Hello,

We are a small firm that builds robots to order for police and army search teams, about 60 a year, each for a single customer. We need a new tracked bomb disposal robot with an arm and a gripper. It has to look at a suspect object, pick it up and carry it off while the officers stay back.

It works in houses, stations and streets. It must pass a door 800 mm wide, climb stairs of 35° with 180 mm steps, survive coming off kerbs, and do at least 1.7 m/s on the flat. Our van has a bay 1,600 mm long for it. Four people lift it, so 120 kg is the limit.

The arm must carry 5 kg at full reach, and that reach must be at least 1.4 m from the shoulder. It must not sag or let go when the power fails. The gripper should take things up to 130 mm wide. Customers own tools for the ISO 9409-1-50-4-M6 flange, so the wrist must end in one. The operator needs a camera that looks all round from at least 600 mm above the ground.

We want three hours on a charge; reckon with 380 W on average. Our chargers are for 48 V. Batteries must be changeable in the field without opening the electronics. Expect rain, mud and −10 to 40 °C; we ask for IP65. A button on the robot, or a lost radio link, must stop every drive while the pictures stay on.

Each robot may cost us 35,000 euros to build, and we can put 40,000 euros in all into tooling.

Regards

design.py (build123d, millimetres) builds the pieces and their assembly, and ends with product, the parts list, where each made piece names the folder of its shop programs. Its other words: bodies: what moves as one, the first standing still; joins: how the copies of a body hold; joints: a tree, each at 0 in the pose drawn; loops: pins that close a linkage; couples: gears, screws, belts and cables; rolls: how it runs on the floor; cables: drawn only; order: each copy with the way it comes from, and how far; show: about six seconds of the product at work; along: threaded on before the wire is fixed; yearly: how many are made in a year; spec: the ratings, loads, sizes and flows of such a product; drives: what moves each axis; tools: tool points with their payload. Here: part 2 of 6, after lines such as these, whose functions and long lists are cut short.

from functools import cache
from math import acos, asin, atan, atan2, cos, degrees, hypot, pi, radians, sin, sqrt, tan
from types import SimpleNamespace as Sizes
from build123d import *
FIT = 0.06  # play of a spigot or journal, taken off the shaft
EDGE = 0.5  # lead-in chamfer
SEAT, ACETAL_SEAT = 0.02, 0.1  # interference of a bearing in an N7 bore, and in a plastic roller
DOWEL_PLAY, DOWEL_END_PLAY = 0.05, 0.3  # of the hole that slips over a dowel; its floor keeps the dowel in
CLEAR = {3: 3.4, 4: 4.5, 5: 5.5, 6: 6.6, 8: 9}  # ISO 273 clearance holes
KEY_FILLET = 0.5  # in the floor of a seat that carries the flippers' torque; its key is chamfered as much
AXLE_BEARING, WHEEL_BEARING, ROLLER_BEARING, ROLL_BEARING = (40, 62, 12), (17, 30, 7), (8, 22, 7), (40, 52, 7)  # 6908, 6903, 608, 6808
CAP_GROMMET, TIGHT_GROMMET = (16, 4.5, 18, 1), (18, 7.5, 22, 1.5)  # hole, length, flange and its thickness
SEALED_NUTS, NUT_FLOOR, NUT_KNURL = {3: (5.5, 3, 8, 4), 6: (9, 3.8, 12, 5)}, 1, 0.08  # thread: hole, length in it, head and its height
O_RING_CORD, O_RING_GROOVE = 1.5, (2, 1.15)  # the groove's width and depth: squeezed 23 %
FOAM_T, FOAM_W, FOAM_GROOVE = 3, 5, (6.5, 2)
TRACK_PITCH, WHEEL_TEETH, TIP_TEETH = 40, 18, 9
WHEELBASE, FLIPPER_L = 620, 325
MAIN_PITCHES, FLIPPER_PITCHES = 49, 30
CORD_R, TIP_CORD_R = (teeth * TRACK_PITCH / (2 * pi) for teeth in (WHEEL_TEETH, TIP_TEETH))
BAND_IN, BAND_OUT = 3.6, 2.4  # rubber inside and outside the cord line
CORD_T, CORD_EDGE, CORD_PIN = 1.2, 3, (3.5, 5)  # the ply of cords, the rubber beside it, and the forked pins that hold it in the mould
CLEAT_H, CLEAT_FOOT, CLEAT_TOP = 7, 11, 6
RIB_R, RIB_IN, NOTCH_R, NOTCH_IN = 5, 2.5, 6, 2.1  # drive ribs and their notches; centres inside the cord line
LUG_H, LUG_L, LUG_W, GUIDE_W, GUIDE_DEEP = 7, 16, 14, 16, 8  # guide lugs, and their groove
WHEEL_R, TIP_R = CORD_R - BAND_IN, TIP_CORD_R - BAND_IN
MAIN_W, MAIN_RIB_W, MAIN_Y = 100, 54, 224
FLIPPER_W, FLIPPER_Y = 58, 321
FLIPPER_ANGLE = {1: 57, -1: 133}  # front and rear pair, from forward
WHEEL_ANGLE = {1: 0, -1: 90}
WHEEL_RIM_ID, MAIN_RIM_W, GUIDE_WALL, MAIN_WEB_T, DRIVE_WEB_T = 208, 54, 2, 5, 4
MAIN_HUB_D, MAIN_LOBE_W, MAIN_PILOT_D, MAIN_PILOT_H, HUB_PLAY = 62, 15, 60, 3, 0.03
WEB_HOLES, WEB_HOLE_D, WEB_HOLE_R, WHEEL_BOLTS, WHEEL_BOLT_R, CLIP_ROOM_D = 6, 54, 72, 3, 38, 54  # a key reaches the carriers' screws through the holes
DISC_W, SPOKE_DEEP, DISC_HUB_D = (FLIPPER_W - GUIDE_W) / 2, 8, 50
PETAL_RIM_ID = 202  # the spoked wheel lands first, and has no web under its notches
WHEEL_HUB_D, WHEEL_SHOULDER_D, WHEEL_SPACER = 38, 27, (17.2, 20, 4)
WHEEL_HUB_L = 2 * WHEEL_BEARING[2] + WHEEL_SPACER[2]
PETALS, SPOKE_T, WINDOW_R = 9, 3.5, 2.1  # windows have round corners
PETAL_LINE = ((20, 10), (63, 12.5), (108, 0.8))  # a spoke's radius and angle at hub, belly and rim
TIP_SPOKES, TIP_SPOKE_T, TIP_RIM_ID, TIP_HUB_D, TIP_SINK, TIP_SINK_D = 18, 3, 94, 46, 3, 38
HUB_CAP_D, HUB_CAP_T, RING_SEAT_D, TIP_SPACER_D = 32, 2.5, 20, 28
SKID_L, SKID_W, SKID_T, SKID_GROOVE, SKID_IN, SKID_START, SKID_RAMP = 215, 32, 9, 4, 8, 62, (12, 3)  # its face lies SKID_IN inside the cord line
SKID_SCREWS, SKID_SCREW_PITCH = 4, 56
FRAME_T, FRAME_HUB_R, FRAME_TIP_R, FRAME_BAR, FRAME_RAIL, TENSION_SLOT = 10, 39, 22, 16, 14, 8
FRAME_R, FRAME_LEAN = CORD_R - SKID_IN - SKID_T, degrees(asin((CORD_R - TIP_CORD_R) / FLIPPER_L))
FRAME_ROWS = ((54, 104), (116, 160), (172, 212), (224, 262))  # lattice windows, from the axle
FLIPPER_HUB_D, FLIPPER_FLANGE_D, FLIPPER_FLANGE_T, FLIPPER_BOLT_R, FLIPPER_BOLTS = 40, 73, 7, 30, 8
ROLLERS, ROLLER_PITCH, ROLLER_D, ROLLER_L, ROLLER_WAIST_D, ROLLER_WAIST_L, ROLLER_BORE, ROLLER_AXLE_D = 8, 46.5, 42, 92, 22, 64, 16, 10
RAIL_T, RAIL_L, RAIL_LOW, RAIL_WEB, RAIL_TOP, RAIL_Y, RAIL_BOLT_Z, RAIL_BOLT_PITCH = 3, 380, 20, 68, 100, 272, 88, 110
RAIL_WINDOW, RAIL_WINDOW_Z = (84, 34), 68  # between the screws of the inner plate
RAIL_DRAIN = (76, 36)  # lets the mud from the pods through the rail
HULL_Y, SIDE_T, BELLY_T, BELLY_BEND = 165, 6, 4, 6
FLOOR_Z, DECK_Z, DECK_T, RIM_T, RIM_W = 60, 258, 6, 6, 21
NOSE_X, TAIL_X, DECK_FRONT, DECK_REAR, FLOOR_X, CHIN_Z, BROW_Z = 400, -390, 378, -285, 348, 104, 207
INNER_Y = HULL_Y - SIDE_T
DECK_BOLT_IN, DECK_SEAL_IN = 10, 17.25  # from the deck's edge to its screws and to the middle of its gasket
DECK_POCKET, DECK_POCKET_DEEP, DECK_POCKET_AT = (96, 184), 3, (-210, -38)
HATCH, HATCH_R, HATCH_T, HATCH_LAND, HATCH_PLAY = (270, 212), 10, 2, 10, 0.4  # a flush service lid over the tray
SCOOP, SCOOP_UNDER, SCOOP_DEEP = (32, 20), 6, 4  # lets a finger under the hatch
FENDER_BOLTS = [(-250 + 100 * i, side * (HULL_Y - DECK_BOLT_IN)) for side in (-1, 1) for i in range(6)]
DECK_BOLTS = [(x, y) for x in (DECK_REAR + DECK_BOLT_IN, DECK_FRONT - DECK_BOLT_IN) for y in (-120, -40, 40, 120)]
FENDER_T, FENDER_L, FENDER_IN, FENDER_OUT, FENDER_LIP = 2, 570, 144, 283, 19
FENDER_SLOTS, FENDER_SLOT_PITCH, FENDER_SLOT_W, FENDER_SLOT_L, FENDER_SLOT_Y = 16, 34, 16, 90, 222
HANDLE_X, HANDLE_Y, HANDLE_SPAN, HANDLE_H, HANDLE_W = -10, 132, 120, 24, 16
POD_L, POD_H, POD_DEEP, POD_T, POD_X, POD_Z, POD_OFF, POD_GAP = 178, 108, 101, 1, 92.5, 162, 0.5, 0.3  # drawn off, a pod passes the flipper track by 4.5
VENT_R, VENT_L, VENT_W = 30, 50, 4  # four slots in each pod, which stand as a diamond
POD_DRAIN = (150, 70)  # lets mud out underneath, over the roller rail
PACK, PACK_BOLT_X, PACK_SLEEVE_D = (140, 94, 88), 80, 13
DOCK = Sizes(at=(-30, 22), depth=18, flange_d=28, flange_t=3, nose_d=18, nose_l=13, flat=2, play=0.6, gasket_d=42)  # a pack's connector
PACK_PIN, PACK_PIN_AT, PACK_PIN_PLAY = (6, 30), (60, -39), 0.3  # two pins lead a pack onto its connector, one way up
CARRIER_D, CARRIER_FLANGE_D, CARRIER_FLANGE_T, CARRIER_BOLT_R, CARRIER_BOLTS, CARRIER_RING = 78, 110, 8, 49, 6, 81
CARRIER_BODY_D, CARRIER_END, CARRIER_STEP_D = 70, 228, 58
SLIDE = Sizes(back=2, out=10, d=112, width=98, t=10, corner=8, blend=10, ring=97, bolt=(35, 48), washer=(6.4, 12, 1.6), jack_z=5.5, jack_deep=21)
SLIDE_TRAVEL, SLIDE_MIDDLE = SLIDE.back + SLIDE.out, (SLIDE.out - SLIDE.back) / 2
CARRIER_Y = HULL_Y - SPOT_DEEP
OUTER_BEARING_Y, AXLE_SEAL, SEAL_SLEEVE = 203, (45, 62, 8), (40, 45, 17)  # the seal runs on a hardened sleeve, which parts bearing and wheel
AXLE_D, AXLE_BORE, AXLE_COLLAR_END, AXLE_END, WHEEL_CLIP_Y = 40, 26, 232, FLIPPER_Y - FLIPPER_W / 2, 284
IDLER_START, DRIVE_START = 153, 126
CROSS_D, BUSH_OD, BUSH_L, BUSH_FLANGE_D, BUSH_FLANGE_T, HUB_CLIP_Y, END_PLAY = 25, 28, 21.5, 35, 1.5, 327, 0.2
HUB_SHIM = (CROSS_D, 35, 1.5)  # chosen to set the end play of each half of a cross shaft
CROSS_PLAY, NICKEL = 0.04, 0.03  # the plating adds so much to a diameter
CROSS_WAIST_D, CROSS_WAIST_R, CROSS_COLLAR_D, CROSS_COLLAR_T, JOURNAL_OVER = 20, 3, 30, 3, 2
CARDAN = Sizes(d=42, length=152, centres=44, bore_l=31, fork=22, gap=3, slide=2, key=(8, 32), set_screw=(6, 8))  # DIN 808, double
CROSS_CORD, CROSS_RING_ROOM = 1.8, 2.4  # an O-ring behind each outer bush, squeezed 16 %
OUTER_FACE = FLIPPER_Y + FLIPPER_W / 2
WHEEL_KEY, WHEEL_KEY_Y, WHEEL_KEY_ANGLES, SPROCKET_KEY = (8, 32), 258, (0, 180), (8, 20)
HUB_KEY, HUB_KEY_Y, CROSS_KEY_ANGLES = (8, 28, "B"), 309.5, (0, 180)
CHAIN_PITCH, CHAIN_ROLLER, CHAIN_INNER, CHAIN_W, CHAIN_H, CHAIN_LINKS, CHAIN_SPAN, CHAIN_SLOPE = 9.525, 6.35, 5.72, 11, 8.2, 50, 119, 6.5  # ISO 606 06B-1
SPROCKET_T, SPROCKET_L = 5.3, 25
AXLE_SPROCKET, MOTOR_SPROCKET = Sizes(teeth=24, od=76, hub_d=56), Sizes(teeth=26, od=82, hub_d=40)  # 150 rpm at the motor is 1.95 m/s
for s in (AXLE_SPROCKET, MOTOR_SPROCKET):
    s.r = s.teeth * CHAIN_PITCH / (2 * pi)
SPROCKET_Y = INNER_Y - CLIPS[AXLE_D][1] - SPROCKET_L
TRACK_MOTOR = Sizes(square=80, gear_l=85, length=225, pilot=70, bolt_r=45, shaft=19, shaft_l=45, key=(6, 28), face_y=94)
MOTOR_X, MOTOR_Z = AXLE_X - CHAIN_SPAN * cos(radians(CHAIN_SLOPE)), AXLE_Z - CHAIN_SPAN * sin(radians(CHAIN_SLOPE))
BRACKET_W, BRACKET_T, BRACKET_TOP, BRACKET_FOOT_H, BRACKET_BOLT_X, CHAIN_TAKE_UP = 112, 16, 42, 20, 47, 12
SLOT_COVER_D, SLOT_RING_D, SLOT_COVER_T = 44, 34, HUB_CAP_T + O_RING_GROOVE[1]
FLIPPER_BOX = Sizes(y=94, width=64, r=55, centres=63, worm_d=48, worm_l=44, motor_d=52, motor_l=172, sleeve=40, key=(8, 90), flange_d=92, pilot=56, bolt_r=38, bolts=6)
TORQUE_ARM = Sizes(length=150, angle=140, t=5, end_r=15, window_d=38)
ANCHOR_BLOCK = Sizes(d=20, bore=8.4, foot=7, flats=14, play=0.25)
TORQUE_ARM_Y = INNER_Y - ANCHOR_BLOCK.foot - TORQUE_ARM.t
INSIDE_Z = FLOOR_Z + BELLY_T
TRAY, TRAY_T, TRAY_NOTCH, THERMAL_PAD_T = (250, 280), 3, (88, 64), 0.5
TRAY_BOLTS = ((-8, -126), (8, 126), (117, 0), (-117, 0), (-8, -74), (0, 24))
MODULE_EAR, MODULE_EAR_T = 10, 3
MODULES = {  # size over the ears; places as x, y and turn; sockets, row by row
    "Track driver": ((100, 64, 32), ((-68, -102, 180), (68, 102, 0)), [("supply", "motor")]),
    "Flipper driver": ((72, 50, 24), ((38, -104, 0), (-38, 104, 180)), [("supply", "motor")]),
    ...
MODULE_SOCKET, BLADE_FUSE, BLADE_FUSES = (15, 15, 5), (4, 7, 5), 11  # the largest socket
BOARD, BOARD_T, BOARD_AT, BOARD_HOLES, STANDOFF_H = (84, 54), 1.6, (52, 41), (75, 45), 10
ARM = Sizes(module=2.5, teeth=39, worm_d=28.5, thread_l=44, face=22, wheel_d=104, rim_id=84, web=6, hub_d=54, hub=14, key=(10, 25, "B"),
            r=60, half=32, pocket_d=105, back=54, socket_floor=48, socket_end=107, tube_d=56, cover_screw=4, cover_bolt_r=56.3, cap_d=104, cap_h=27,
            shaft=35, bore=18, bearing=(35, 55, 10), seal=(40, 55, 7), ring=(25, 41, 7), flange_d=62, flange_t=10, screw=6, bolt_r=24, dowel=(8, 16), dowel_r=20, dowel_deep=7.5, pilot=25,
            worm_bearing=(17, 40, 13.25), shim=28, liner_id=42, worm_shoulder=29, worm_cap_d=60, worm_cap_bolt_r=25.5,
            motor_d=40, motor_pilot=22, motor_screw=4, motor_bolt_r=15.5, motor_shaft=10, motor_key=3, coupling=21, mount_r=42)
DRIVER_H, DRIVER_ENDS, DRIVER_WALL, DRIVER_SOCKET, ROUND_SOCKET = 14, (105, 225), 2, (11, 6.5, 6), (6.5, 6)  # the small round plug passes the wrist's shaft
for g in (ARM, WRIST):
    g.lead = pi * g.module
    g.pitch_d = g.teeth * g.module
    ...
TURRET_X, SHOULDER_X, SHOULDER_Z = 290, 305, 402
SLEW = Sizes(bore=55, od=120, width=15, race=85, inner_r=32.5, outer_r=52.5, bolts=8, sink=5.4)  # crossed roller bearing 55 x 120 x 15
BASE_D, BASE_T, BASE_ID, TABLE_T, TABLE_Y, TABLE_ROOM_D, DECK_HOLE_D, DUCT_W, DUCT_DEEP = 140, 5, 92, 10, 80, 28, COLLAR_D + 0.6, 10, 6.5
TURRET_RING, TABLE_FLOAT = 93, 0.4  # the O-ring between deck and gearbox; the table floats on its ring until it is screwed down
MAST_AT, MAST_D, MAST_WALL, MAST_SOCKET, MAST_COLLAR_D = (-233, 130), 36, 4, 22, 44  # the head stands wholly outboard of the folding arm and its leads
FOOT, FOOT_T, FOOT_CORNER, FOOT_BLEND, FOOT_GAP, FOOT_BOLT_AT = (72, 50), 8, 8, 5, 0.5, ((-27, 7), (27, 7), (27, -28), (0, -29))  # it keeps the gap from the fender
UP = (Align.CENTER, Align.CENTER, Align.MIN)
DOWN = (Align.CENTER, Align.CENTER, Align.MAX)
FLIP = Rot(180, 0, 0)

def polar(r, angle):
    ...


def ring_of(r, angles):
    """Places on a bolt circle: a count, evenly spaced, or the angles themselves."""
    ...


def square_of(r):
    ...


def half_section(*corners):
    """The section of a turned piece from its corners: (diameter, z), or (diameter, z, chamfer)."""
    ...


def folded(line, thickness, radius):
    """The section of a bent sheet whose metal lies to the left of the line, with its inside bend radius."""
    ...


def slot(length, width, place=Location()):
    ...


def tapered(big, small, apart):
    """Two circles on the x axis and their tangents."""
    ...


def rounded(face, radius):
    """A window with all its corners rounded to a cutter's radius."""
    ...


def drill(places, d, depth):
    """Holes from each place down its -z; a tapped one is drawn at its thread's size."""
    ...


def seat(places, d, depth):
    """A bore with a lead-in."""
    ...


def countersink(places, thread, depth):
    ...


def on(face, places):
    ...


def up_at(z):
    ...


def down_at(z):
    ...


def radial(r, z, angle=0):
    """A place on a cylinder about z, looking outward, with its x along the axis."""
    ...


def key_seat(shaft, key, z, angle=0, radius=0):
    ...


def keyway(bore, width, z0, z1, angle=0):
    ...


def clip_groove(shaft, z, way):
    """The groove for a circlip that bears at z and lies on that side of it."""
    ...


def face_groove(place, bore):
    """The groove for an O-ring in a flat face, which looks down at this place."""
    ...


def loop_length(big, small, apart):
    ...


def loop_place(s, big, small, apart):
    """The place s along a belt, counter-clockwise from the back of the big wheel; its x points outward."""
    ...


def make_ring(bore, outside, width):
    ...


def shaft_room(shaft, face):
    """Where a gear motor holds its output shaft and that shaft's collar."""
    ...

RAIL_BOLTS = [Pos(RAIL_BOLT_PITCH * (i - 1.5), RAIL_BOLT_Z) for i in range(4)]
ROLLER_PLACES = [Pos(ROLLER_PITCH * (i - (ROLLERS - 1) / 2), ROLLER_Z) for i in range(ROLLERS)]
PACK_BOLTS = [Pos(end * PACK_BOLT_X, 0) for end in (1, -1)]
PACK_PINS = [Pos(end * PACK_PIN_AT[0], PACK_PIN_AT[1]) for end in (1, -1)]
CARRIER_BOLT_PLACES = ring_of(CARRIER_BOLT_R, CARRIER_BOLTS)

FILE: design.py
def deck_outline(inset):
    with BuildSketch(mode=Mode.PRIVATE) as outline:
        with Locations(((DECK_FRONT + DECK_REAR) / 2, 0)):
            RectangleRounded(DECK_FRONT - DECK_REAR - 2 * inset, 2 * (HULL_Y - inset), RIM_W + 6 - inset if inset else 2)
    return outline.sketch


def deck_strip(width):
    """A band along the deck's gasket."""
    return deck_outline(DECK_SEAL_IN - width / 2) - deck_outline(DECK_SEAL_IN + width / 2)


def deck_pocket():
    with BuildSketch(mode=Mode.PRIVATE) as outline:
        with Locations(DECK_POCKET_AT):
            RectangleRounded(*DECK_POCKET, 12)
    return outline.sketch


def hatch_outline(beyond):
    """So far outside the hatch's opening."""
    with BuildSketch(mode=Mode.PRIVATE) as outline:
        RectangleRounded(*(size + 2 * beyond for size in HATCH), HATCH_R + beyond)
    return outline.sketch


LID_BOLTS = [Pos(*at) for at in FENDER_BOLTS + DECK_BOLTS]
HATCH_EDGE = FOAM_GROOVE[0] + HATCH_LAND
HATCH_BOLT_X, HATCH_BOLT_Y = (size / 2 + HATCH_EDGE - HATCH_LAND / 2 for size in HATCH)
HATCH_BOLTS = [Pos(84 * (i - 1.5), side * HATCH_BOLT_Y) for side in (-1, 1) for i in range(4)] + [Pos(end * HATCH_BOLT_X, side * 42) for end in (-1, 1) for side in (-1, 1)]
HANDLE_PLACES = [Pos(HANDLE_X, side * HANDLE_Y) for side in (-1, 1)]
HANDLE_FEET = [Pos(end * HANDLE_SPAN / 2, 0) for end in (-1, 1)]
FOOT_BOLTS = [Pos(*at) for at in FOOT_BOLT_AT]
SLEW_OUTER = ring_of(SLEW.outer_r, [22.5 + 45 * i for i in range(SLEW.bolts)])
SLEW_INNER = ring_of(SLEW.inner_r, [22.5 + 45 * i for i in range(SLEW.bolts)])


def hatch_scoop():
    return slot(*SCOOP, Location((HATCH[0] / 2 + HATCH_EDGE - SCOOP_UNDER + SCOOP[1] / 2, 0), 90))


def make_rim():
    with BuildPart() as rim:
        extrude(deck_outline(0) - deck_outline(RIM_W), RIM_T)
        drill(on(up_at(RIM_T), LID_BOLTS), 5, RIM_T)
    return rim.part


def make_deck_gasket():
    with BuildPart() as gasket:
        extrude(deck_strip(FOAM_W), FOAM_T)
    return gasket.part


def make_hatch_gasket():
    with BuildPart() as gasket:
        extrude(hatch_outline(FOAM_W + 1) - hatch_outline(1), FOAM_T)
    return gasket.part


def make_hatch():
    """Board, drivers, cables, chains and track motors are reached through it, with arm and mast in place."""
    with BuildPart() as hatch:
        extrude(hatch_outline(HATCH_EDGE), -HATCH_T)
        countersink(HATCH_BOLTS, 3, HATCH_T)
    return hatch.part


def make_deck():
    with BuildPart() as deck:
        turret, mast, underside = Pos(TURRET_X, 0), Pos(*MAST_AT), up_at(-DECK_T)
        extrude(deck_outline(0), -DECK_T)
        drill(LID_BOLTS, CLEAR[5], DECK_T)
        extrude(underside * deck_strip(FOAM_GROOVE[0]), FOAM_GROOVE[1], mode=Mode.SUBTRACT)
        extrude(underside * deck_pocket(), DECK_POCKET_DEEP, mode=Mode.SUBTRACT)
        for beyond, deep in ((HATCH_EDGE + HATCH_PLAY, HATCH_T), (FOAM_GROOVE[0], HATCH_T + FOAM_GROOVE[1]), (0, DECK_T)):
            extrude(hatch_outline(beyond), -deep, mode=Mode.SUBTRACT)
        drill(HATCH_BOLTS, SEALED_NUTS[3][0], DECK_T)
        extrude(hatch_scoop(), -SCOOP_DEEP, mode=Mode.SUBTRACT)
        face_groove(turret * underside, TURRET_RING)
        drill([turret], DECK_HOLE_D, DECK_T)
        countersink(on(turret, square_of(ARM.mount_r)), 6, DECK_T)
        drill(on(turret, SLEW_OUTER), 5, DECK_T)
        drill([mast], TIGHT_GROMMET[0], DECK_T)
        drill(on(mast, FOOT_BOLTS), 5, DECK_T)
        drill([handle * foot for handle in HANDLE_PLACES for foot in HANDLE_FEET], CLEAR[6], DECK_T)
    return deck.part


@cache
def make_fender():
    """The left one, lying on z = 0."""
    with BuildPart() as fender:
        line = ((FENDER_OUT, FENDER_T - FENDER_LIP), (FENDER_OUT, FENDER_T), (FENDER_IN, FENDER_T))
        extrude(Plane.YZ * folded(line, FENDER_T, FENDER_T), FENDER_L / 2, both=True)
        with BuildSketch():
            with Locations((0, FENDER_SLOT_Y)), GridLocations(FENDER_SLOT_PITCH, 0, FENDER_SLOTS, 1):
                SlotOverall(FENDER_SLOT_L, FENDER_SLOT_W, rotation=90)
        extrude(amount=FENDER_T, mode=Mode.SUBTRACT)
        drill([Pos(x, y, FENDER_T) for x, y in FENDER_BOLTS if y > 0], CLEAR[5], FENDER_T)
    return fender.part


@cache
def make_handle():
    with BuildPart() as handle:
        with BuildSketch(Plane.XZ) as side:
            Rectangle(HANDLE_SPAN + HANDLE_W, HANDLE_H, align=(Align.CENTER, Align.MIN))
            Rectangle(HANDLE_SPAN - HANDLE_W, HANDLE_H - 6, align=(Align.CENTER, Align.MIN), mode=Mode.SUBTRACT)
            fillet(side.vertices().filter_by_position(Axis.Y, 1, HANDLE_H), 5)
        extrude(amount=HANDLE_W / 2, both=True)
        drill([foot * FLIP for foot in HANDLE_FEET], 6, 14)
    return handle.part


@cache
def make_battery_pod():
    """A tray with four flanges, open toward the hull at z = 0. It guards the sealed pack."""
    bend = 2 * POD_T
    with BuildPart() as pod:
        for plane, across, along, wall in ((Plane.YZ, POD_H, POD_L, POD_L), (Plane.XZ, POD_L, POD_H, POD_H - 2 * (POD_T + POD_GAP))):
            line = ((across / 2, 0), (across / 2, POD_DEEP), (-across / 2, POD_DEEP), (-across / 2, 0))
            extrude(plane * folded(line, POD_T, POD_T), along / 2 - bend, both=True)
            with BuildSketch(plane):
                with GridLocations(across - POD_T, 0, 2, 1):
                    Rectangle(POD_T, POD_DEEP - bend - POD_T, align=(Align.CENTER, Align.MIN))
            extrude(amount=wall / 2, both=True)
        drill(on(up_at(POD_DEEP), PACK_BOLTS), CLEAR[6], POD_T)
        with BuildSketch(Plane.XY.offset(POD_DEEP)):
            with PolarLocations(VENT_R, 4, 45):
                SlotOverall(VENT_L, VENT_W, rotation=90)
        extrude(amount=-POD_T, mode=Mode.SUBTRACT)
        with BuildSketch(Plane.XZ.offset(POD_H / 2)):
            with Locations((0, POD_DEEP / 2)):
                RectangleRounded(*POD_DRAIN, 10)
        extrude(amount=-POD_T, mode=Mode.SUBTRACT)
    return pod.part


@cache
def make_pack_gasket():
    """It keeps mud from a pack's connector."""
    with BuildPart() as gasket:
        add(make_ring(DOCK.gasket_d - 2 * FOAM_W, DOCK.gasket_d, FOAM_T))
    return gasket.part


def dock_nose(play=0):
    """Round, with a flat that keys it."""
    with BuildSketch(mode=Mode.PRIVATE) as outline:
        Circle((DOCK.nose_d + play) / 2)
        with Locations(((DOCK.nose_d + play) / 2, 0)):
            Rectangle(2 * DOCK.flat, DOCK.nose_d, mode=Mode.SUBTRACT)
    return outline.sketch


@cache
def make_battery_pack():
    """It plugs itself in as it slides home on its pins. Two screws through its steel sleeves hold it and its pod."""
    length, dock = POD_OFF + POD_DEEP - POD_T, Pos(*DOCK.at)
    with BuildPart() as pack:
        with BuildSketch():
            RectangleRounded(*PACK[:2], 8)
            Rectangle(2 * PACK_BOLT_X, PACK_SLEEVE_D / 2)
        extrude(amount=PACK[2])
        with Locations(*PACK_BOLTS):
            Cylinder(PACK_SLEEVE_D / 2, length, align=UP)
        drill(on(up_at(length), PACK_BOLTS), CLEAR[6], length)
        drill([dock * FLIP], DOCK.gasket_d + 1, FOAM_GROOVE[1])
        drill([dock * FLIP], DOCK.flange_d + 1, DOCK.flange_t + DOCK.play)
        extrude(dock * dock_nose(DOCK.play), DOCK.nose_l, mode=Mode.SUBTRACT)
        drill([pin * FLIP for pin in PACK_PINS], PACK_PIN[0] + PACK_PIN_PLAY, PACK_PIN[1] - SIDE_T + DOWEL_END_PLAY)
    return pack.part


# ================================================================ running gear
@cache
def make_roller_rail():
    with BuildPart() as rail:
        line = ((HULL_Y + 2 * RAIL_T, RAIL_TOP), (HULL_Y + 2 * RAIL_T, RAIL_WEB), (RAIL_Y + RAIL_T, RAIL_WEB), (RAIL_Y + RAIL_T, RAIL_LOW))
        extrude(Plane.ZY * folded(line[::-1], RAIL_T, RAIL_T + 1), RAIL_L / 2, both=True)
        drill(on(up_at(HULL_Y + 2 * RAIL_T), RAIL_BOLTS), CLEAR[6], RAIL_T)
        drill(on(up_at(RAIL_Y + RAIL_T), ROLLER_PLACES), CLEAR[5], RAIL_T)
        with BuildSketch(Plane.XZ.offset(-RAIL_WEB)):
            with Locations((0, MAIN_Y)), GridLocations(RAIL_BOLT_PITCH, 0, len(RAIL_BOLTS) - 1, 1):
                SlotOverall(*RAIL_DRAIN)
        extrude(amount=RAIL_T, both=True, mode=Mode.SUBTRACT)
    return rail.part


@cache
def make_roller_plate():
    with BuildPart() as plate:
        with BuildSketch():
            with Locations((0, (RAIL_TOP + RAIL_LOW) / 2)):
                RectangleRounded(RAIL_L, RAIL_TOP - RAIL_LOW, 8)
            with Locations((0, RAIL_WINDOW_Z)), GridLocations(RAIL_BOLT_PITCH, 0, len(RAIL_BOLTS) - 1, 1):
                SlotOverall(*RAIL_WINDOW, mode=Mode.SUBTRACT)
        extrude(amount=RAIL_T)
        drill(on(up_at(RAIL_T), RAIL_BOLTS), CLEAR[6], RAIL_T)
        drill(on(up_at(RAIL_T), ROLLER_PLACES), CLEAR[5], RAIL_T)
    return plate.part


ROLLER_SEAT = ROLLER_L / 2 - ROLLER_BEARING[2]
ROLLER_AXLE_ENDS = (HULL_Y + RAIL_T - MAIN_Y, RAIL_Y - MAIN_Y)


@cache
def make_roller():
    """Its waist clears the track's ribs and lugs."""
    bore = ROLLER_BEARING[1] - ACETAL_SEAT
    half = [(ROLLER_BORE, ROLLER_SEAT), (bore, ROLLER_SEAT), (bore, ROLLER_L / 2, EDGE), (ROLLER_D, ROLLER_L / 2, 1), (ROLLER_D, ROLLER_WAIST_L / 2), (ROLLER_WAIST_D, ROLLER_WAIST_L / 2)]
    with BuildPart() as roller:
        revolve(half_section(*half, *[(c[0], -c[1], *c[2:]) for c in half[::-1]]), Axis.Z)
    return roller.part


@cache
def make_roller_axle():
    (inner, outer), d = ROLLER_AXLE_ENDS, ROLLER_BEARING[0] - 0.02
    with BuildPart() as axle:
        revolve(half_section((0, inner), (d, inner, 0.3), (d, -ROLLER_SEAT), (ROLLER_AXLE_D, -ROLLER_SEAT), (ROLLER_AXLE_D, ROLLER_SEAT), (d, ROLLER_SEAT), (d, outer, 0.3), (0, outer)), Axis.Z)
        drill([down_at(inner), up_at(outer)], 5, 12)
    return axle.part


def track_ribs(small, apart, count, phase):
    pitch = loop_length(CORD_R, small, apart) / count
    return [loop_place((i + phase) * pitch, CORD_R, small, apart) for i in range(count)]


@cache
def make_cords(small, apart, width):
    """An endless ply of aramid cords in raw rubber, cut from a wound sleeve; it carries a track's pull."""
    with BuildPart() as cords:
        with BuildSketch():
            add(tapered(CORD_R + CORD_T / 2, small + CORD_T / 2, apart))
            add(tapered(CORD_R - CORD_T / 2, small - CORD_T / 2, apart), mode=Mode.SUBTRACT)
        extrude(amount=width / 2 - CORD_EDGE, both=True)
    return cords.part


def rubber_track(small, apart, count, phase, width, rib_width):
    """An endless band round its cords, with cleats outside, and drive ribs and guide lugs inside."""
    ribs, lugs = track_ribs(small, apart, count, phase), track_ribs(small, apart, count, phase + 0.5)
    with BuildPart() as track:
        with BuildSketch():
            add(tapered(CORD_R + BAND_OUT, small + BAND_OUT, apart))
            add(tapered(CORD_R - BAND_IN, small - BAND_IN, apart), mode=Mode.SUBTRACT)
            with Locations(*ribs):
                Polygon((0, -CLEAT_FOOT / 2), (BAND_OUT + CLEAT_H, -CLEAT_TOP / 2), (BAND_OUT + CLEAT_H, CLEAT_TOP / 2), (0, CLEAT_FOOT / 2), align=None)
        extrude(amount=width / 2, both=True)
        with BuildSketch():
            with Locations(*[rib * Pos(-RIB_IN, 0) for rib in ribs]):
                Circle(RIB_R)
        extrude(amount=rib_width / 2, both=True)
        with BuildSketch():
            with Locations(*lugs):
                Polygon((-1, -LUG_L / 2), (-1, LUG_L / 2), (-BAND_IN - LUG_H, LUG_L / 4), (-BAND_IN - LUG_H, -LUG_L / 4), align=None)
        extrude(amount=LUG_W / 2, both=True)
        drill([rib * edge for rib in ribs for edge in (up_at(width / 2), down_at(-width / 2))], *CORD_PIN)
        add(make_cords(small, apart, width), mode=Mode.SUBTRACT)
    return track.part


FLIPPER_PHASE = (WHEEL_ANGLE[1] - FLIPPER_ANGLE[1]) * WHEEL_TEETH / 360 % 1


@cache
def make_main_track():
    return rubber_track(CORD_R, WHEELBASE, MAIN_PITCHES, 0.5, MAIN_W, MAIN_RIB_W)


@cache
def make_flipper_track():
    return rubber_track(TIP_CORD_R, FLIPPER_L, FLIPPER_PITCHES, FLIPPER_PHASE, FLIPPER_W, FLIPPER_W)


def notches(cord_r, teeth, z0, z1):
    drill(on(up_at(z1), ring_of(cord_r - NOTCH_IN, teeth)), 2 * NOTCH_R, z1 - z0)


# The pieces on an axle have z along it, measured from the robot's middle.
WHEEL_BOLT_ANGLE = 180 / WEB_HOLES
WHEEL_BOLT_PLACES = on(Rot(0, 0, WHEEL_BOLT_ANGLE), ring_of(WHEEL_BOLT_R, WHEEL_BOLTS))
MAIN_WEB = AXLE_COLLAR_END + MAIN_WEB_T


@cache
def make_main_wheel():
    """A thin drum; three lobes on its hub take the screws of the flipper's drive wheel."""
    d, (inner, outer), floor = 2 * WHEEL_R, (MAIN_Y - MAIN_RIM_W / 2, MAIN_Y + MAIN_RIM_W / 2), 2 * (WHEEL_R - GUIDE_DEEP)
    guide = [(d, MAIN_Y - GUIDE_W / 2), (floor, MAIN_Y - GUIDE_W / 2), (floor, MAIN_Y + GUIDE_W / 2), (d, MAIN_Y + GUIDE_W / 2)]
    under, step = floor - 2 * GUIDE_WALL, MAIN_Y - GUIDE_W / 2 - 2 * GUIDE_WALL
    with BuildPart() as wheel:
        revolve(half_section((0, AXLE_COLLAR_END), (under, AXLE_COLLAR_END), (under, step), (WHEEL_RIM_ID, step), (WHEEL_RIM_ID, inner), (d, inner, 1), *guide, (d, outer, 1),
                             (WHEEL_RIM_ID, outer), (WHEEL_RIM_ID, MAIN_WEB), (MAIN_PILOT_D - FIT, MAIN_WEB), (MAIN_PILOT_D - FIT, AXLE_END + MAIN_PILOT_H, EDGE), (0, AXLE_END + MAIN_PILOT_H)), Axis.Z)
        with BuildSketch(Plane.XY.offset(MAIN_WEB)) as boss:
            Circle(MAIN_HUB_D / 2)
            with PolarLocations(WHEEL_BOLT_R / 2, WHEEL_BOLTS, WHEEL_BOLT_ANGLE):
                SlotCenterToCenter(WHEEL_BOLT_R, MAIN_LOBE_W)
            fillet([v for v in boss.vertices() if abs(hypot(v.X, v.Y) - MAIN_HUB_D / 2) < 0.01 and abs(v.Y) > 1], 10.5)
        extrude(amount=AXLE_END - MAIN_WEB)
        seat([down_at(AXLE_COLLAR_END)], AXLE_D + HUB_PLAY, AXLE_END - AXLE_COLLAR_END)
        drill([down_at(WHEEL_CLIP_Y)], CLIP_ROOM_D, AXLE_END + MAIN_PILOT_H - WHEEL_CLIP_Y)
        notches(CORD_R, WHEEL_TEETH, inner, outer)
        drill(on(up_at(MAIN_WEB), ring_of(WEB_HOLE_R, WEB_HOLES)), WEB_HOLE_D, MAIN_WEB_T)
        drill(on(up_at(AXLE_END), WHEEL_BOLT_PLACES), 8, 18)
        for angle in WHEEL_KEY_ANGLES:
            keyway(AXLE_D, WHEEL_KEY[0], AXLE_COLLAR_END, WHEEL_CLIP_Y, angle)
    return wheel.part


@cache
def make_flipper_drive_wheel():
    """The inner half of a flipper's large wheel, screwed to the main wheel."""
    d = 2 * WHEEL_R
    with BuildPart() as wheel:
        revolve(half_section((MAIN_PILOT_D, 0, EDGE), (d, 0, 1), (d, DISC_W, 1), (WHEEL_RIM_ID, DISC_W), (WHEEL_RIM_ID, DRIVE_WEB_T), (MAIN_PILOT_D, DRIVE_WEB_T)), Axis.Z)
        notches(CORD_R, WHEEL_TEETH, 0, DISC_W)
        drill(on(up_at(DRIVE_WEB_T), ring_of(WEB_HOLE_R, WEB_HOLES)), WEB_HOLE_D, DRIVE_WEB_T)
        drill(on(up_at(DRIVE_WEB_T), WHEEL_BOLT_PLACES), CLEAR[8], DRIVE_WEB_T)
    return wheel.part


def idler_section(r, rim_id, sink=0):
    """A wheel on two bearings, which lie against the two sides of a shoulder; its outer face is at z = 0."""
    bore, width, back = WHEEL_BEARING[1] - SEAT, WHEEL_BEARING[2], -sink - WHEEL_HUB_L
    return half_section((2 * r, 0, 1), (2 * r, -DISC_W, 1), (rim_id, -DISC_W), (rim_id, -SPOKE_DEEP), (WHEEL_HUB_D, -SPOKE_DEEP), (WHEEL_HUB_D, back),
                        (bore, back, EDGE), (bore, back + width), (WHEEL_SHOULDER_D, back + width), (WHEEL_SHOULDER_D, -sink - width), (bore, -sink - width), (bore, -sink, EDGE),
                        *([(TIP_SINK_D, -sink), (TIP_SINK_D, 0)] if sink else []))


@cache
def make_flipper_wheel():
    """Its spokes bow out in pairs, like petals."""
    with BuildSketch() as field:
        Circle(PETAL_RIM_ID / 2 - 0.5)
        Circle(DISC_HUB_D / 2, mode=Mode.SUBTRACT)
        for turn, side in ((0, -1), (0, 1), (360 / PETALS, -1)):
            SlotArc(Edge.make_three_point_arc(*(polar(r, turn + side * a) for r, a in PETAL_LINE)), SPOKE_T, mode=Mode.SUBTRACT)
    pair = [rounded(face, WINDOW_R) for face in field.faces().sort_by(SortBy.AREA)[-3:-1]]
    with BuildPart() as wheel:
        revolve(idler_section(WHEEL_R, PETAL_RIM_ID), Axis.Z)
        notches(CORD_R, WHEEL_TEETH, -DISC_W, 0)
        with BuildSketch():
            with PolarLocations(0, PETALS):
                add(pair)
        extrude(amount=-SPOKE_DEEP, mode=Mode.SUBTRACT)
    return wheel.part


@cache
def make_tip_wheel():
    with BuildSketch() as field:
        Circle(TIP_RIM_ID / 2 - 0.5)
        Circle(TIP_HUB_D / 2, mode=Mode.SUBTRACT)
        with PolarLocations(0, 2, 0, 360 / TIP_SPOKES, endpoint=True):
            Rectangle(TIP_R, TIP_SPOKE_T, align=(Align.MIN, Align.CENTER), mode=Mode.SUBTRACT)
    window = rounded(field.faces().sort_by(SortBy.AREA)[0], WINDOW_R)
    with BuildPart() as wheel:
        revolve(idler_section(TIP_R, TIP_RIM_ID, TIP_SINK), Axis.Z)
        notches(TIP_CORD_R, TIP_TEETH, -DISC_W, 0)
        with BuildSketch():
            with PolarLocations(0, TIP_SPOKES):
                add(window)
        extrude(amount=-SPOKE_DEEP, mode=Mode.SUBTRACT)
    return wheel.part


SKID_PLACES = [side * Rot(0, 0, -FRAME_LEAN) * Pos(SKID_START + SKID_L / 2, FRAME_R) * Rot(-90, 0, 0) for side in (Location(), FLIP)]
SKID_BOLTS = [Pos(SKID_SCREW_PITCH * (i - (SKID_SCREWS - 1) / 2), 0) for i in range(SKID_SCREWS)]


@cache
def make_flipper_skid():
    """It backs a run of the track on kerbs and stairs: the ribs slide on its two lands, and the lugs in its groove."""
    with BuildPart() as skid:
        with BuildSketch(Plane.XZ):
            half = [(SKID_L / 2, 0), (SKID_L / 2, SKID_T - SKID_RAMP[1]), (SKID_L / 2 - SKID_RAMP[0], SKID_T)]
            Polygon(*half, *[(-x, z) for x, z in half[::-1]], align=None)
        extrude(amount=SKID_W / 2, both=True)
        with Locations(up_at(SKID_T)):
            Box(SKID_L, GUIDE_W, SKID_GROOVE, align=DOWN, mode=Mode.SUBTRACT)
        countersink(on(up_at(SKID_T - SKID_GROOVE), SKID_BOLTS), 4, SKID_T)
    return skid.part


def frame_outline():
    """Straight under the skids, and drawn in from there to the hub and the tip."""
    first, last = ((SKID_PLACES[0] * Pos(end * SKID_L / 2, 0)).position for end in (-1, 1))
    tip = Vector(FLIPPER_L, 0)
    at_hub = Vector(*polar(FRAME_HUB_R, degrees(atan2(first.Y, first.X) + acos(FRAME_HUB_R / first.length))))
    at_tip = tip + Vector(*polar(FRAME_TIP_R, degrees(atan2(last.Y, last.X - FLIPPER_L) - acos(FRAME_TIP_R / (last - tip).length))))
    with BuildSketch(mode=Mode.PRIVATE) as outline:
        with BuildLine():
            for side in (1, -1):
                Polyline(*[(p.X, side * p.Y) for p in (at_hub, first, last, at_tip)])
            for p, x in ((at_hub, -FRAME_HUB_R), (at_tip, FLIPPER_L + FRAME_TIP_R)):
                ThreePointArc((p.X, p.Y), (x, 0), (p.X, -p.Y))
        make_face()
    return outline.sketch


@cache
def make_flipper_frame():
    field = Face(frame_outline().wire().offset_2d(-FRAME_RAIL))
    with BuildSketch() as lattice:
        for a, b in FRAME_ROWS:
            with Locations(((a + b) / 2, 0)):
                Rectangle(b - a, 2 * FRAME_R)
        add(field, mode=Mode.INTERSECT)
        Rectangle(3 * FLIPPER_L, FRAME_BAR, mode=Mode.SUBTRACT)
    with BuildPart() as frame:
        extrude(frame_outline(), FRAME_T / 2, both=True)
        for window in lattice.faces():
            extrude(rounded(window, 5), FRAME_T, both=True, mode=Mode.SUBTRACT)
        face = up_at(FRAME_T / 2)
        drill([face], FLIPPER_HUB_D, FRAME_T)
        drill(on(face, ring_of(FLIPPER_BOLT_R, FLIPPER_BOLTS)), CLEAR[6], FRAME_T)
        drill([skid * bolt for skid in SKID_PLACES for bolt in SKID_BOLTS], 4, 11)
        extrude(slot(WHEEL_BEARING[0] + 0.3 + TENSION_SLOT, WHEEL_BEARING[0] + 0.3, Pos(FLIPPER_L, 0)), FRAME_T, both=True, mode=Mode.SUBTRACT)
    return frame.part


HUB_START, HUB_FLANGE_Y = AXLE_END + BUSH_FLANGE_T + END_PLAY + HUB_SHIM[2], FLIPPER_Y - FRAME_T / 2


@cache
def make_flipper_hub():
    back = HUB_FLANGE_Y - FLIPPER_FLANGE_T
    with BuildPart() as hub:
        revolve(half_section((CROSS_D, HUB_START, EDGE), (FLIPPER_HUB_D, HUB_START, EDGE), (FLIPPER_HUB_D, back), (FLIPPER_FLANGE_D, back, EDGE), (FLIPPER_FLANGE_D, HUB_FLANGE_Y, EDGE),
                             (FLIPPER_HUB_D - FIT, HUB_FLANGE_Y), (FLIPPER_HUB_D - FIT, HUB_CLIP_Y, 1), (CROSS_D, HUB_CLIP_Y)), Axis.Z)
        drill(on(up_at(HUB_FLANGE_Y), ring_of(FLIPPER_BOLT_R, FLIPPER_BOLTS)), 6, FLIPPER_FLANGE_T)
        for angle in CROSS_KEY_ANGLES:
            keyway(CROSS_D, HUB_KEY[0], HUB_START, HUB_CLIP_Y, angle)
    return hub.part


@cache
def make_tip_axle():
    end = FLIPPER_W / 2 - TIP_SINK - EDGE
    with BuildPart() as axle:
        revolve(half_section((0, -end), (WHEEL_BEARING[0] - 0.02, -end, EDGE), (WHEEL_BEARING[0] - 0.02, end, EDGE), (0, end)), Axis.Z)
        drill([up_at(end)], 8, 2 * end)
    return axle.part


@cache
def make_tip_spacer():
    """Two of them clamp the tip axle in the frame's tension slot."""
    bore, length = WHEEL_BEARING[0] + 0.1, (FLIPPER_W - FRAME_T) / 2 - TIP_SINK - WHEEL_HUB_L
    with BuildPart() as spacer:
        revolve(half_section((bore, 0, 0.3), (TIP_SPACER_D, 0), (TIP_SPACER_D, length - EDGE, EDGE), (RING_SEAT_D, length - EDGE), (RING_SEAT_D, length), (bore, length)), Axis.Z)
    return spacer.part


def stepped_washer(d, step_d, step):
    with BuildPart() as cap:
        revolve(half_section((CLEAR[8], 0), (step_d, 0), (step_d, step), (d, step), (d, HUB_CAP_T + step, 1), (CLEAR[8], HUB_CAP_T + step)), Axis.Z)
    return cap.part


@cache
def make_hub_cap():
    return stepped_washer(HUB_CAP_D, RING_SEAT_D, EDGE)


@cache
def make_slot_cover():
    """With an O-ring round its step, it shuts a tension slot in the floor."""
    return stepped_washer(SLOT_COVER_D, SLOT_RING_D, O_RING_GROOVE[1])


# ================================================================ axles and their drives
def carrier_bores(ring):
    bore = AXLE_BEARING[1] - SEAT
    drill([up_at(CARRIER_END)], CARRIER_STEP_D, CARRIER_END - INNER_Y)
    seat([up_at(CARRIER_END)], bore, CARRIER_END - OUTER_BEARING_Y)
    seat([down_at(INNER_Y)], bore, AXLE_BEARING[2])
    face_groove(up_at(CARRIER_Y), ring)

def carrier_section(spigot_d, flange_d, flange_t):
    flange = CARRIER_Y + flange_t
    return half_section((0, INNER_Y), (spigot_d, INNER_Y, 1), (spigot_d, CARRIER_Y), (flange_d, CARRIER_Y), (flange_d, flange), (CARRIER_BODY_D, flange), (CARRIER_BODY_D, CARRIER_END, 1), (0, CARRIER_END))


@cache
def make_bearing_carrier():
    """It carries a driven axle, whose sprocket passes through its seat in the hull."""
    with BuildPart() as carrier:
        revolve(carrier_section(CARRIER_D - FIT, CARRIER_FLANGE_D, CARRIER_FLANGE_T), Axis.Z)
        carrier_bores(CARRIER_RING)
        drill(on(up_at(CARRIER_Y + CARRIER_FLANGE_T), CARRIER_BOLT_PLACES), CLEAR[6], CARRIER_FLANGE_T)
    return carrier.part


JACK_THREAD = radial(SLIDE.d / 2, CARRIER_Y + SLIDE.jack_z)


@cache
def make_idler_carrier():
    """With its four screws eased, the jack screw draws it along x and tensions one main track; its O-ring lies round the hull's slot all the way."""
    with BuildPart() as carrier:
        revolve(carrier_section(CARRIER_BODY_D - 2 * FIT, SLIDE.d, SLIDE.t), Axis.Z)
        with BuildSketch(Plane.XY.offset(CARRIER_Y)) as flange:
            RectangleRounded(SLIDE.width, SLIDE.d + 1, SLIDE.corner)
            Circle(SLIDE.d / 2)
            fillet([v for v in flange.vertices() if 1 < abs(v.Y) < SLIDE.bolt[1] - SLIDE.corner], SLIDE.blend)
        extrude(amount=SLIDE.t)
        carrier_bores(SLIDE.ring)
        with BuildSketch(Plane.XY.offset(CARRIER_Y)):
            with GridLocations(2 * SLIDE.bolt[0], 2 * SLIDE.bolt[1], 2, 2):
                SlotCenterToCenter(SLIDE_TRAVEL, CLEAR[6])
        extrude(amount=SLIDE.t, mode=Mode.SUBTRACT)
        drill([JACK_THREAD], 5, SLIDE.jack_deep)
    return carrier.part


BUSH_SEAT_L = BUSH_L - BUSH_FLANGE_T + CROSS_RING_ROOM


def hollow_axle(start):
    d, sleeve = AXLE_D + SEAT, BUSH_SEAT_L
    with BuildPart() as axle:
        revolve(half_section((BUSH_OD, start, EDGE), (d, start, 1), (d, AXLE_COLLAR_END), (AXLE_D, AXLE_COLLAR_END), (AXLE_D, AXLE_END, 1),
                             (BUSH_OD, AXLE_END, EDGE), (BUSH_OD, AXLE_END - sleeve), (AXLE_BORE, AXLE_END - sleeve), (AXLE_BORE, start + sleeve), (BUSH_OD, start + sleeve)), Axis.Z)
        clip_groove(AXLE_D, INNER_Y, -1)
        clip_groove(AXLE_D, WHEEL_CLIP_Y, 1)
        for angle in WHEEL_KEY_ANGLES:
            key_seat(AXLE_D, WHEEL_KEY, WHEEL_KEY_Y, angle)
    return axle.part


@cache
def make_idler_axle():
    return hollow_axle(IDLER_START)


@cache
def make_drive_axle():
    with BuildPart() as axle:
        add(hollow_axle(DRIVE_START))
        clip_groove(AXLE_D, SPROCKET_Y, -1)
        for angle in WHEEL_KEY_ANGLES:
            key_seat(AXLE_D, SPROCKET_KEY, SPROCKET_Y + SPROCKET_L / 2, angle)
    return axle.part


# A pair of flippers has two half shafts, each in the bushes of one axle. A double universal joint between them lets the idler slide alone.
CROSS_SHAFT_D = CROSS_D - CROSS_PLAY - NICKEL  # as ground, before its coat
BOX_FACES = (FLIPPER_BOX.y - FLIPPER_BOX.width / 2, FLIPPER_BOX.y + FLIPPER_BOX.width / 2)
CARDAN_Y = BOX_FACES[0] - CARDAN.length / 2
NEAR_HALF = Sizes(start=BOX_FACES[0] - CARDAN.bore_l + 1, axle=IDLER_START, key=FLIPPER_BOX.key)
FAR_HALF = Sizes(start=CARDAN.length - BOX_FACES[0] - CARDAN.bore_l + CARDAN.slide, axle=DRIVE_START, key=CARDAN.key)
for h in (NEAR_HALF, FAR_HALF):
    h.collar = h.axle - BUSH_FLANGE_T  # it bears on the inner bush
    h.key_y = h.start + h.key[1] / 2 + 2
    h.waists = [(h.axle + BUSH_L, AXLE_END - BUSH_SEAT_L - JOURNAL_OVER)]
NEAR_HALF.shoulder, FAR_HALF.shoulder = BOX_FACES[1], FAR_HALF.collar - CROSS_COLLAR_T
NEAR_HALF.waists.append((NEAR_HALF.shoulder + CROSS_COLLAR_T, NEAR_HALF.collar - CROSS_COLLAR_T))
FAR_HALF.waists.append((FAR_HALF.key_y + CARDAN.key[1] / 2 + CROSS_COLLAR_T, FAR_HALF.shoulder))


def half_shaft(h):
    d, journal, shoulder, end = CROSS_SHAFT_D, WHEEL_BEARING[0] - 0.02, OUTER_FACE - WHEEL_HUB_L, OUTER_FACE - EDGE
    with BuildPart() as shaft:
        revolve(half_section((0, h.start), (d, h.start, 1), (d, h.shoulder), (CROSS_COLLAR_D, h.shoulder, EDGE), (CROSS_COLLAR_D, h.collar, EDGE), (d, h.collar), (d, HUB_CLIP_Y + 3.5, EDGE),
                             (RING_SEAT_D, HUB_CLIP_Y + 3.5), (RING_SEAT_D, shoulder), (journal, shoulder), (journal, end, EDGE), (0, end)), Axis.Z)
        with BuildSketch(Plane.XZ):
            for first, last in h.waists:
                with Locations((CROSS_WAIST_D / 2, first)):
                    RectangleRounded(CROSS_D, last - first, CROSS_WAIST_R, align=Align.MIN)
        revolve(axis=Axis.Z, mode=Mode.SUBTRACT)
        drill([up_at(end)], 8, 18)
        clip_groove(CROSS_D, HUB_CLIP_Y, 1)
        for angle in CROSS_KEY_ANGLES:
            for key, z in ((HUB_KEY, HUB_KEY_Y), (h.key, h.key_y)):
                key_seat(d, key, z, angle, KEY_FILLET)
    return shaft.part


@cache
def make_cross_shaft():
    """The half in the idler's axle; its long keys take the gearbox and the joint."""
    return half_shaft(NEAR_HALF)


@cache
def make_far_cross_shaft():
    """The half in the driven axle; it slides in the joint."""
    return half_shaft(FAR_HALF)


CARDAN_SCREW = radial(CARDAN.d / 2, (CARDAN.length - CARDAN.bore_l) / 2, 90)


@cache
def make_universal_joint():
    """Two forked hubs, two blocks and the piece between them, drawn straight and as one."""
    c = CARDAN
    with BuildPart() as joint:
        Cylinder(c.d / 2, c.length)
        for end in (Location(), FLIP):
            with Locations(*[end * Location((0, 0, c.centres / 2), angle) * Pos(c.fork / 2, c.fork / 2) for angle in range(0, 360, 90)]):
                Box(c.d, c.d, c.fork + 2 * c.gap, align=(Align.MIN, Align.MIN, Align.CENTER), mode=Mode.SUBTRACT)
            with Locations(*[end * radial(c.fork / 2, (c.centres + (-1) ** i * (c.fork + c.gap)) / 2, 90 * i) for i in range(4)]):
                Box(c.gap, c.d, c.d, align=UP, mode=Mode.SUBTRACT)
            seat([end * up_at(c.length / 2)], CROSS_D, c.bore_l)
        for angle in CROSS_KEY_ANGLES:
            for z in (-c.length / 2, c.length / 2 - c.bore_l):
                keyway(CROSS_D, c.key[0], z, z + c.bore_l, angle)
        drill([CARDAN_SCREW], c.set_screw[0], c.d / 2)
    return joint.part


def make_sprocket(s, bore, key):
    with BuildPart() as sprocket:
        with BuildSketch():
            Circle(s.od / 2)
            with PolarLocations(s.r + CHAIN_ROLLER / 2, s.teeth):
                SlotCenterToCenter(CHAIN_ROLLER, CHAIN_ROLLER + 0.2, mode=Mode.SUBTRACT)
        extrude(amount=SPROCKET_T)
        Cylinder(s.hub_d / 2, SPROCKET_L, align=UP)
        drill([up_at(SPROCKET_L)], bore, SPROCKET_L)
        keyway(bore, key, 0, SPROCKET_L)
        if s is MOTOR_SPROCKET:
            drill([radial(s.hub_d / 2, SPROCKET_L / 2, 90)], 6, s.hub_d / 2)
        else:
            keyway(bore, key, 0, SPROCKET_L, WHEEL_KEY_ANGLES[1])
    return sprocket.part


@cache
def make_chain():
    """The link plates are drawn as two bands."""
    radii, phase = (AXLE_SPROCKET.r, MOTOR_SPROCKET.r), CHAIN_SLOPE * AXLE_SPROCKET.teeth / 360
    with BuildPart() as chain:
        for way in (1, -1):
            with BuildSketch(Plane.XY.offset(way * CHAIN_INNER / 2)):
                add(tapered(*(r + CHAIN_H / 2 for r in radii), CHAIN_SPAN))
                add(tapered(*(r - CHAIN_H / 2 for r in radii), CHAIN_SPAN), mode=Mode.SUBTRACT)
            extrude(amount=way * (CHAIN_W - CHAIN_INNER) / 2)
        with Locations(*[loop_place((i + phase) * loop_length(*radii, CHAIN_SPAN) / CHAIN_LINKS, *radii, CHAIN_SPAN) for i in range(CHAIN_LINKS)]):
            Cylinder(CHAIN_ROLLER / 2, CHAIN_INNER)
    return chain.part


@cache
def make_track_motor():
    m = TRACK_MOTOR
    with BuildPart() as motor:
        with BuildSketch():
            RectangleRounded(m.square, m.square, 8)
        extrude(amount=-m.gear_l)
        revolve(half_section((0, -m.length), (m.square - 10, -m.length, 2), (m.square - 10, 35 - m.length), (m.square - 2, 35 - m.length), (m.square - 2, -m.gear_l), (m.pilot - FIT, -m.gear_l), (m.pilot - FIT, 4), (0, 4)), Axis.Z)
        shaft_room(m.shaft, 4)
        drill(square_of(m.bolt_r), 6, 14)
    return motor.part


BRACKET_FEET = [Pos(i * BRACKET_BOLT_X, INSIDE_Z - MOTOR_Z, BRACKET_T / 2) * Rot(90, 0, 0) for i in (-1, 1)]


@cache
def make_motor_bracket():
    m, low = TRACK_MOTOR, INSIDE_Z - MOTOR_Z
    with BuildPart() as bracket:
        with BuildSketch() as outline:
            half = [(BRACKET_W / 2, low), (BRACKET_W / 2, low + BRACKET_FOOT_H), (m.square / 2, BRACKET_TOP)]
            Polygon(*half, *[(-x, y) for x, y in half[::-1]], align=None)
            fillet(outline.vertices().group_by(Axis.Y)[-1], 12)
        extrude(amount=BRACKET_T)
        seat([FLIP], m.pilot, BRACKET_T)
        drill(on(up_at(BRACKET_T), square_of(m.bolt_r)), CLEAR[6], BRACKET_T)
        drill(BRACKET_FEET, 8, 17)
    return bracket.part


TORQUE_ARM_SEAT = Location((0, 0, TORQUE_ARM_Y - FLIPPER_BOX.y), TORQUE_ARM.angle)
TORQUE_ARM_BOLTS = ring_of(FLIPPER_BOX.bolt_r, FLIPPER_BOX.bolts)


@cache
def make_flipper_gearbox():
    """Shaft-mounted worm gearbox with slip clutch, output flange and planetary gear motor; the output's axis is z, and the motor points along -x."""
    b, flange = FLIPPER_BOX, TORQUE_ARM_SEAT.position.Z
    worm_axis = Pos(0, b.centres) * Rot(0, -90, 0)
    with BuildPart() as box:
        Cylinder(b.r, b.width)
        Cylinder(b.flange_d / 2, flange, align=UP)
        Cylinder(b.pilot / 2, flange + 3, align=UP)
        revolve(worm_axis * half_section((0, -b.worm_l), (b.worm_d, -b.worm_l, 4), (b.worm_d, b.worm_l), (b.motor_d, b.worm_l), (b.motor_d, b.worm_l + b.motor_l, 2), (0, b.worm_l + b.motor_l)), worm_axis.z_axis)
        drill([up_at(flange + 3)], b.pilot - 6, flange + 3 - b.width / 2)
        drill([up_at(b.width / 2)], b.sleeve + FIT, b.width)
        drill([up_at(b.width / 4)], b.sleeve + 30, b.width / 2)
        drill(on(TORQUE_ARM_SEAT, TORQUE_ARM_BOLTS), 8, 16)
    return box.part


@cache
def make_torque_arm():
    """The gearbox rides on its shaft, and this arm keeps it from turning; its slot lies level, and slides on the anchor block when the track is tensioned."""
    a, block = TORQUE_ARM, ANCHOR_BLOCK
    length = block.d + SLIDE_TRAVEL + 1
    with BuildPart() as arm:
        with BuildSketch():
            add(tapered(FLIPPER_BOX.flange_d / 2 + 3, a.end_r - 1, a.length))
            Circle(FLIPPER_BOX.pilot / 2 + 0.15, mode=Mode.SUBTRACT)
            with Locations((a.length / 2, 0)):
                Circle(a.window_d / 2, mode=Mode.SUBTRACT)
            with Locations(Location((a.length, 0), -a.angle) * Pos(-SLIDE_MIDDLE, 0)):
                RectangleRounded(length + a.end_r, 2 * a.end_r, 8)
                RectangleRounded(length, block.flats + block.play, 2, mode=Mode.SUBTRACT)
        extrude(amount=a.t)
        drill(on(up_at(a.t), TORQUE_ARM_BOLTS), CLEAR[8], a.t)
    return arm.part


BLOCK_H = TORQUE_ARM.t + 2 * ANCHOR_BLOCK.play


@cache
def make_anchor_block():
    """Its foot is screwed to the side plate at z = 0, and its two flats lie in the torque arm's slot."""
    b, foot = ANCHOR_BLOCK, ANCHOR_BLOCK.foot - ANCHOR_BLOCK.play
    with BuildPart() as block:
        revolve(half_section((b.bore, 0), (b.d, 0), (b.d, foot + BLOCK_H, EDGE), (b.bore, foot + BLOCK_H)), Axis.Z)
        with Locations(up_at(foot)), GridLocations(0, b.flats + b.d, 1, 2):
            Box(b.d, b.d, BLOCK_H, align=UP, mode=Mode.SUBTRACT)
    return block.part


@cache
def make_flipper_gearbox_output():
    b = FLIPPER_BOX
    with BuildPart() as output:
        Cylinder(b.sleeve / 2, b.width)
        Cylinder(b.sleeve / 2 + 14, b.width / 2 - 0.2)  # the wheel between its friction discs
        drill([up_at(b.width / 2)], CROSS_D, b.width)
        for angle in CROSS_KEY_ANGLES:
            keyway(CROSS_D, b.key[0], -b.width / 2, b.width / 2, angle)
    return output.part


# ================================================================ electrics in the hull
def module_places(name):
    return [Location((x, y), turn) for x, y, turn in MODULES[name][1]]


def module_bolts(name):
    return [place * Pos(end * (MODULES[name][0][0] - MODULE_EAR) / 2, 0) for place in module_places(name) for end in (-1, 1)]


def module_sockets(name):
    """Each socket's place on the module's top, and its size."""
    (length, width, height), _, rows = MODULES[name]
    pitch, deep = (length - 2 * MODULE_EAR - 2) / len(rows[0]), min(width / len(rows) - 4, MODULE_SOCKET[1])
    return {port: (Pos(pitch * (i - (len(row) - 1) / 2), (j - (len(rows) - 1) / 2) * (width - deep - 4), height), (min(pitch - 2, MODULE_SOCKET[0]), deep, MODULE_SOCKET[2]))
            for j, row in enumerate(rows) for i, port in enumerate(row)}


def keyed_socket(place, size):
    """One corner is cut off, so the plug goes in one way only."""
    with BuildSketch(mode=Mode.PRIVATE) as outline:
        Rectangle(*size[:2])
        chamfer(outline.vertices()[0], 2)
    extrude(place * outline.sketch, -size[2], mode=Mode.SUBTRACT)


def round_socket(place):
    """A rib keys its plug."""
    d, deep = ROUND_SOCKET
    with BuildSketch(mode=Mode.PRIVATE) as outline:
        Circle(d / 2)
        with Locations((d / 2, 0)):
            Rectangle(1.6, 1.2, mode=Mode.SUBTRACT)
    extrude(place * outline.sketch, -deep, mode=Mode.SUBTRACT)


MODULE_BOLTS = [place for name in MODULES for place in module_bolts(name)]
BOARD_BOLTS = [Pos(i * BOARD_HOLES[0] / 2, j * BOARD_HOLES[1] / 2) for i in (-1, 1) for j in (-1, 1)]
STANDOFF_BOLTS = [Pos(*BOARD_AT) * bolt * down_at(-TRAY_T) for bolt in BOARD_BOLTS]


def tray_outline():
    """Its two notches pass the flipper motors."""
    with BuildSketch(mode=Mode.PRIVATE) as outline:
        Rectangle(*TRAY)
        with Locations(*[(end * (TRAY_NOTCH[0] + TRAY[0] / 2), -end * (TRAY_NOTCH[1] + TRAY[1] / 2)) for end in (1, -1)]):
            Rectangle(*TRAY, mode=Mode.SUBTRACT)
        fillet(outline.vertices(), 5)
        with Locations(*TRAY_BOLTS):
            Circle(CLEAR[6] / 2, mode=Mode.SUBTRACT)
    return outline.sketch


def make_tray():
    """It is screwed flat onto the hull's floor, which sheds the heat of its modules."""
    with BuildPart() as tray:
        extrude(tray_outline(), -TRAY_T)
        drill(MODULE_BOLTS, 3, TRAY_T)
        countersink(STANDOFF_BOLTS, 3, TRAY_T)
    return tray.part


def make_thermal_pad():
    """Filled silicone of 3 W/mK between tray and floor; the modules lie on the tray in heat paste."""
    with BuildPart() as pad:
        extrude(tray_outline(), THERMAL_PAD_T)
        drill(on(up_at(THERMAL_PAD_T), MODULE_BOLTS), CLEAR[3], THERMAL_PAD_T)
    return pad.part
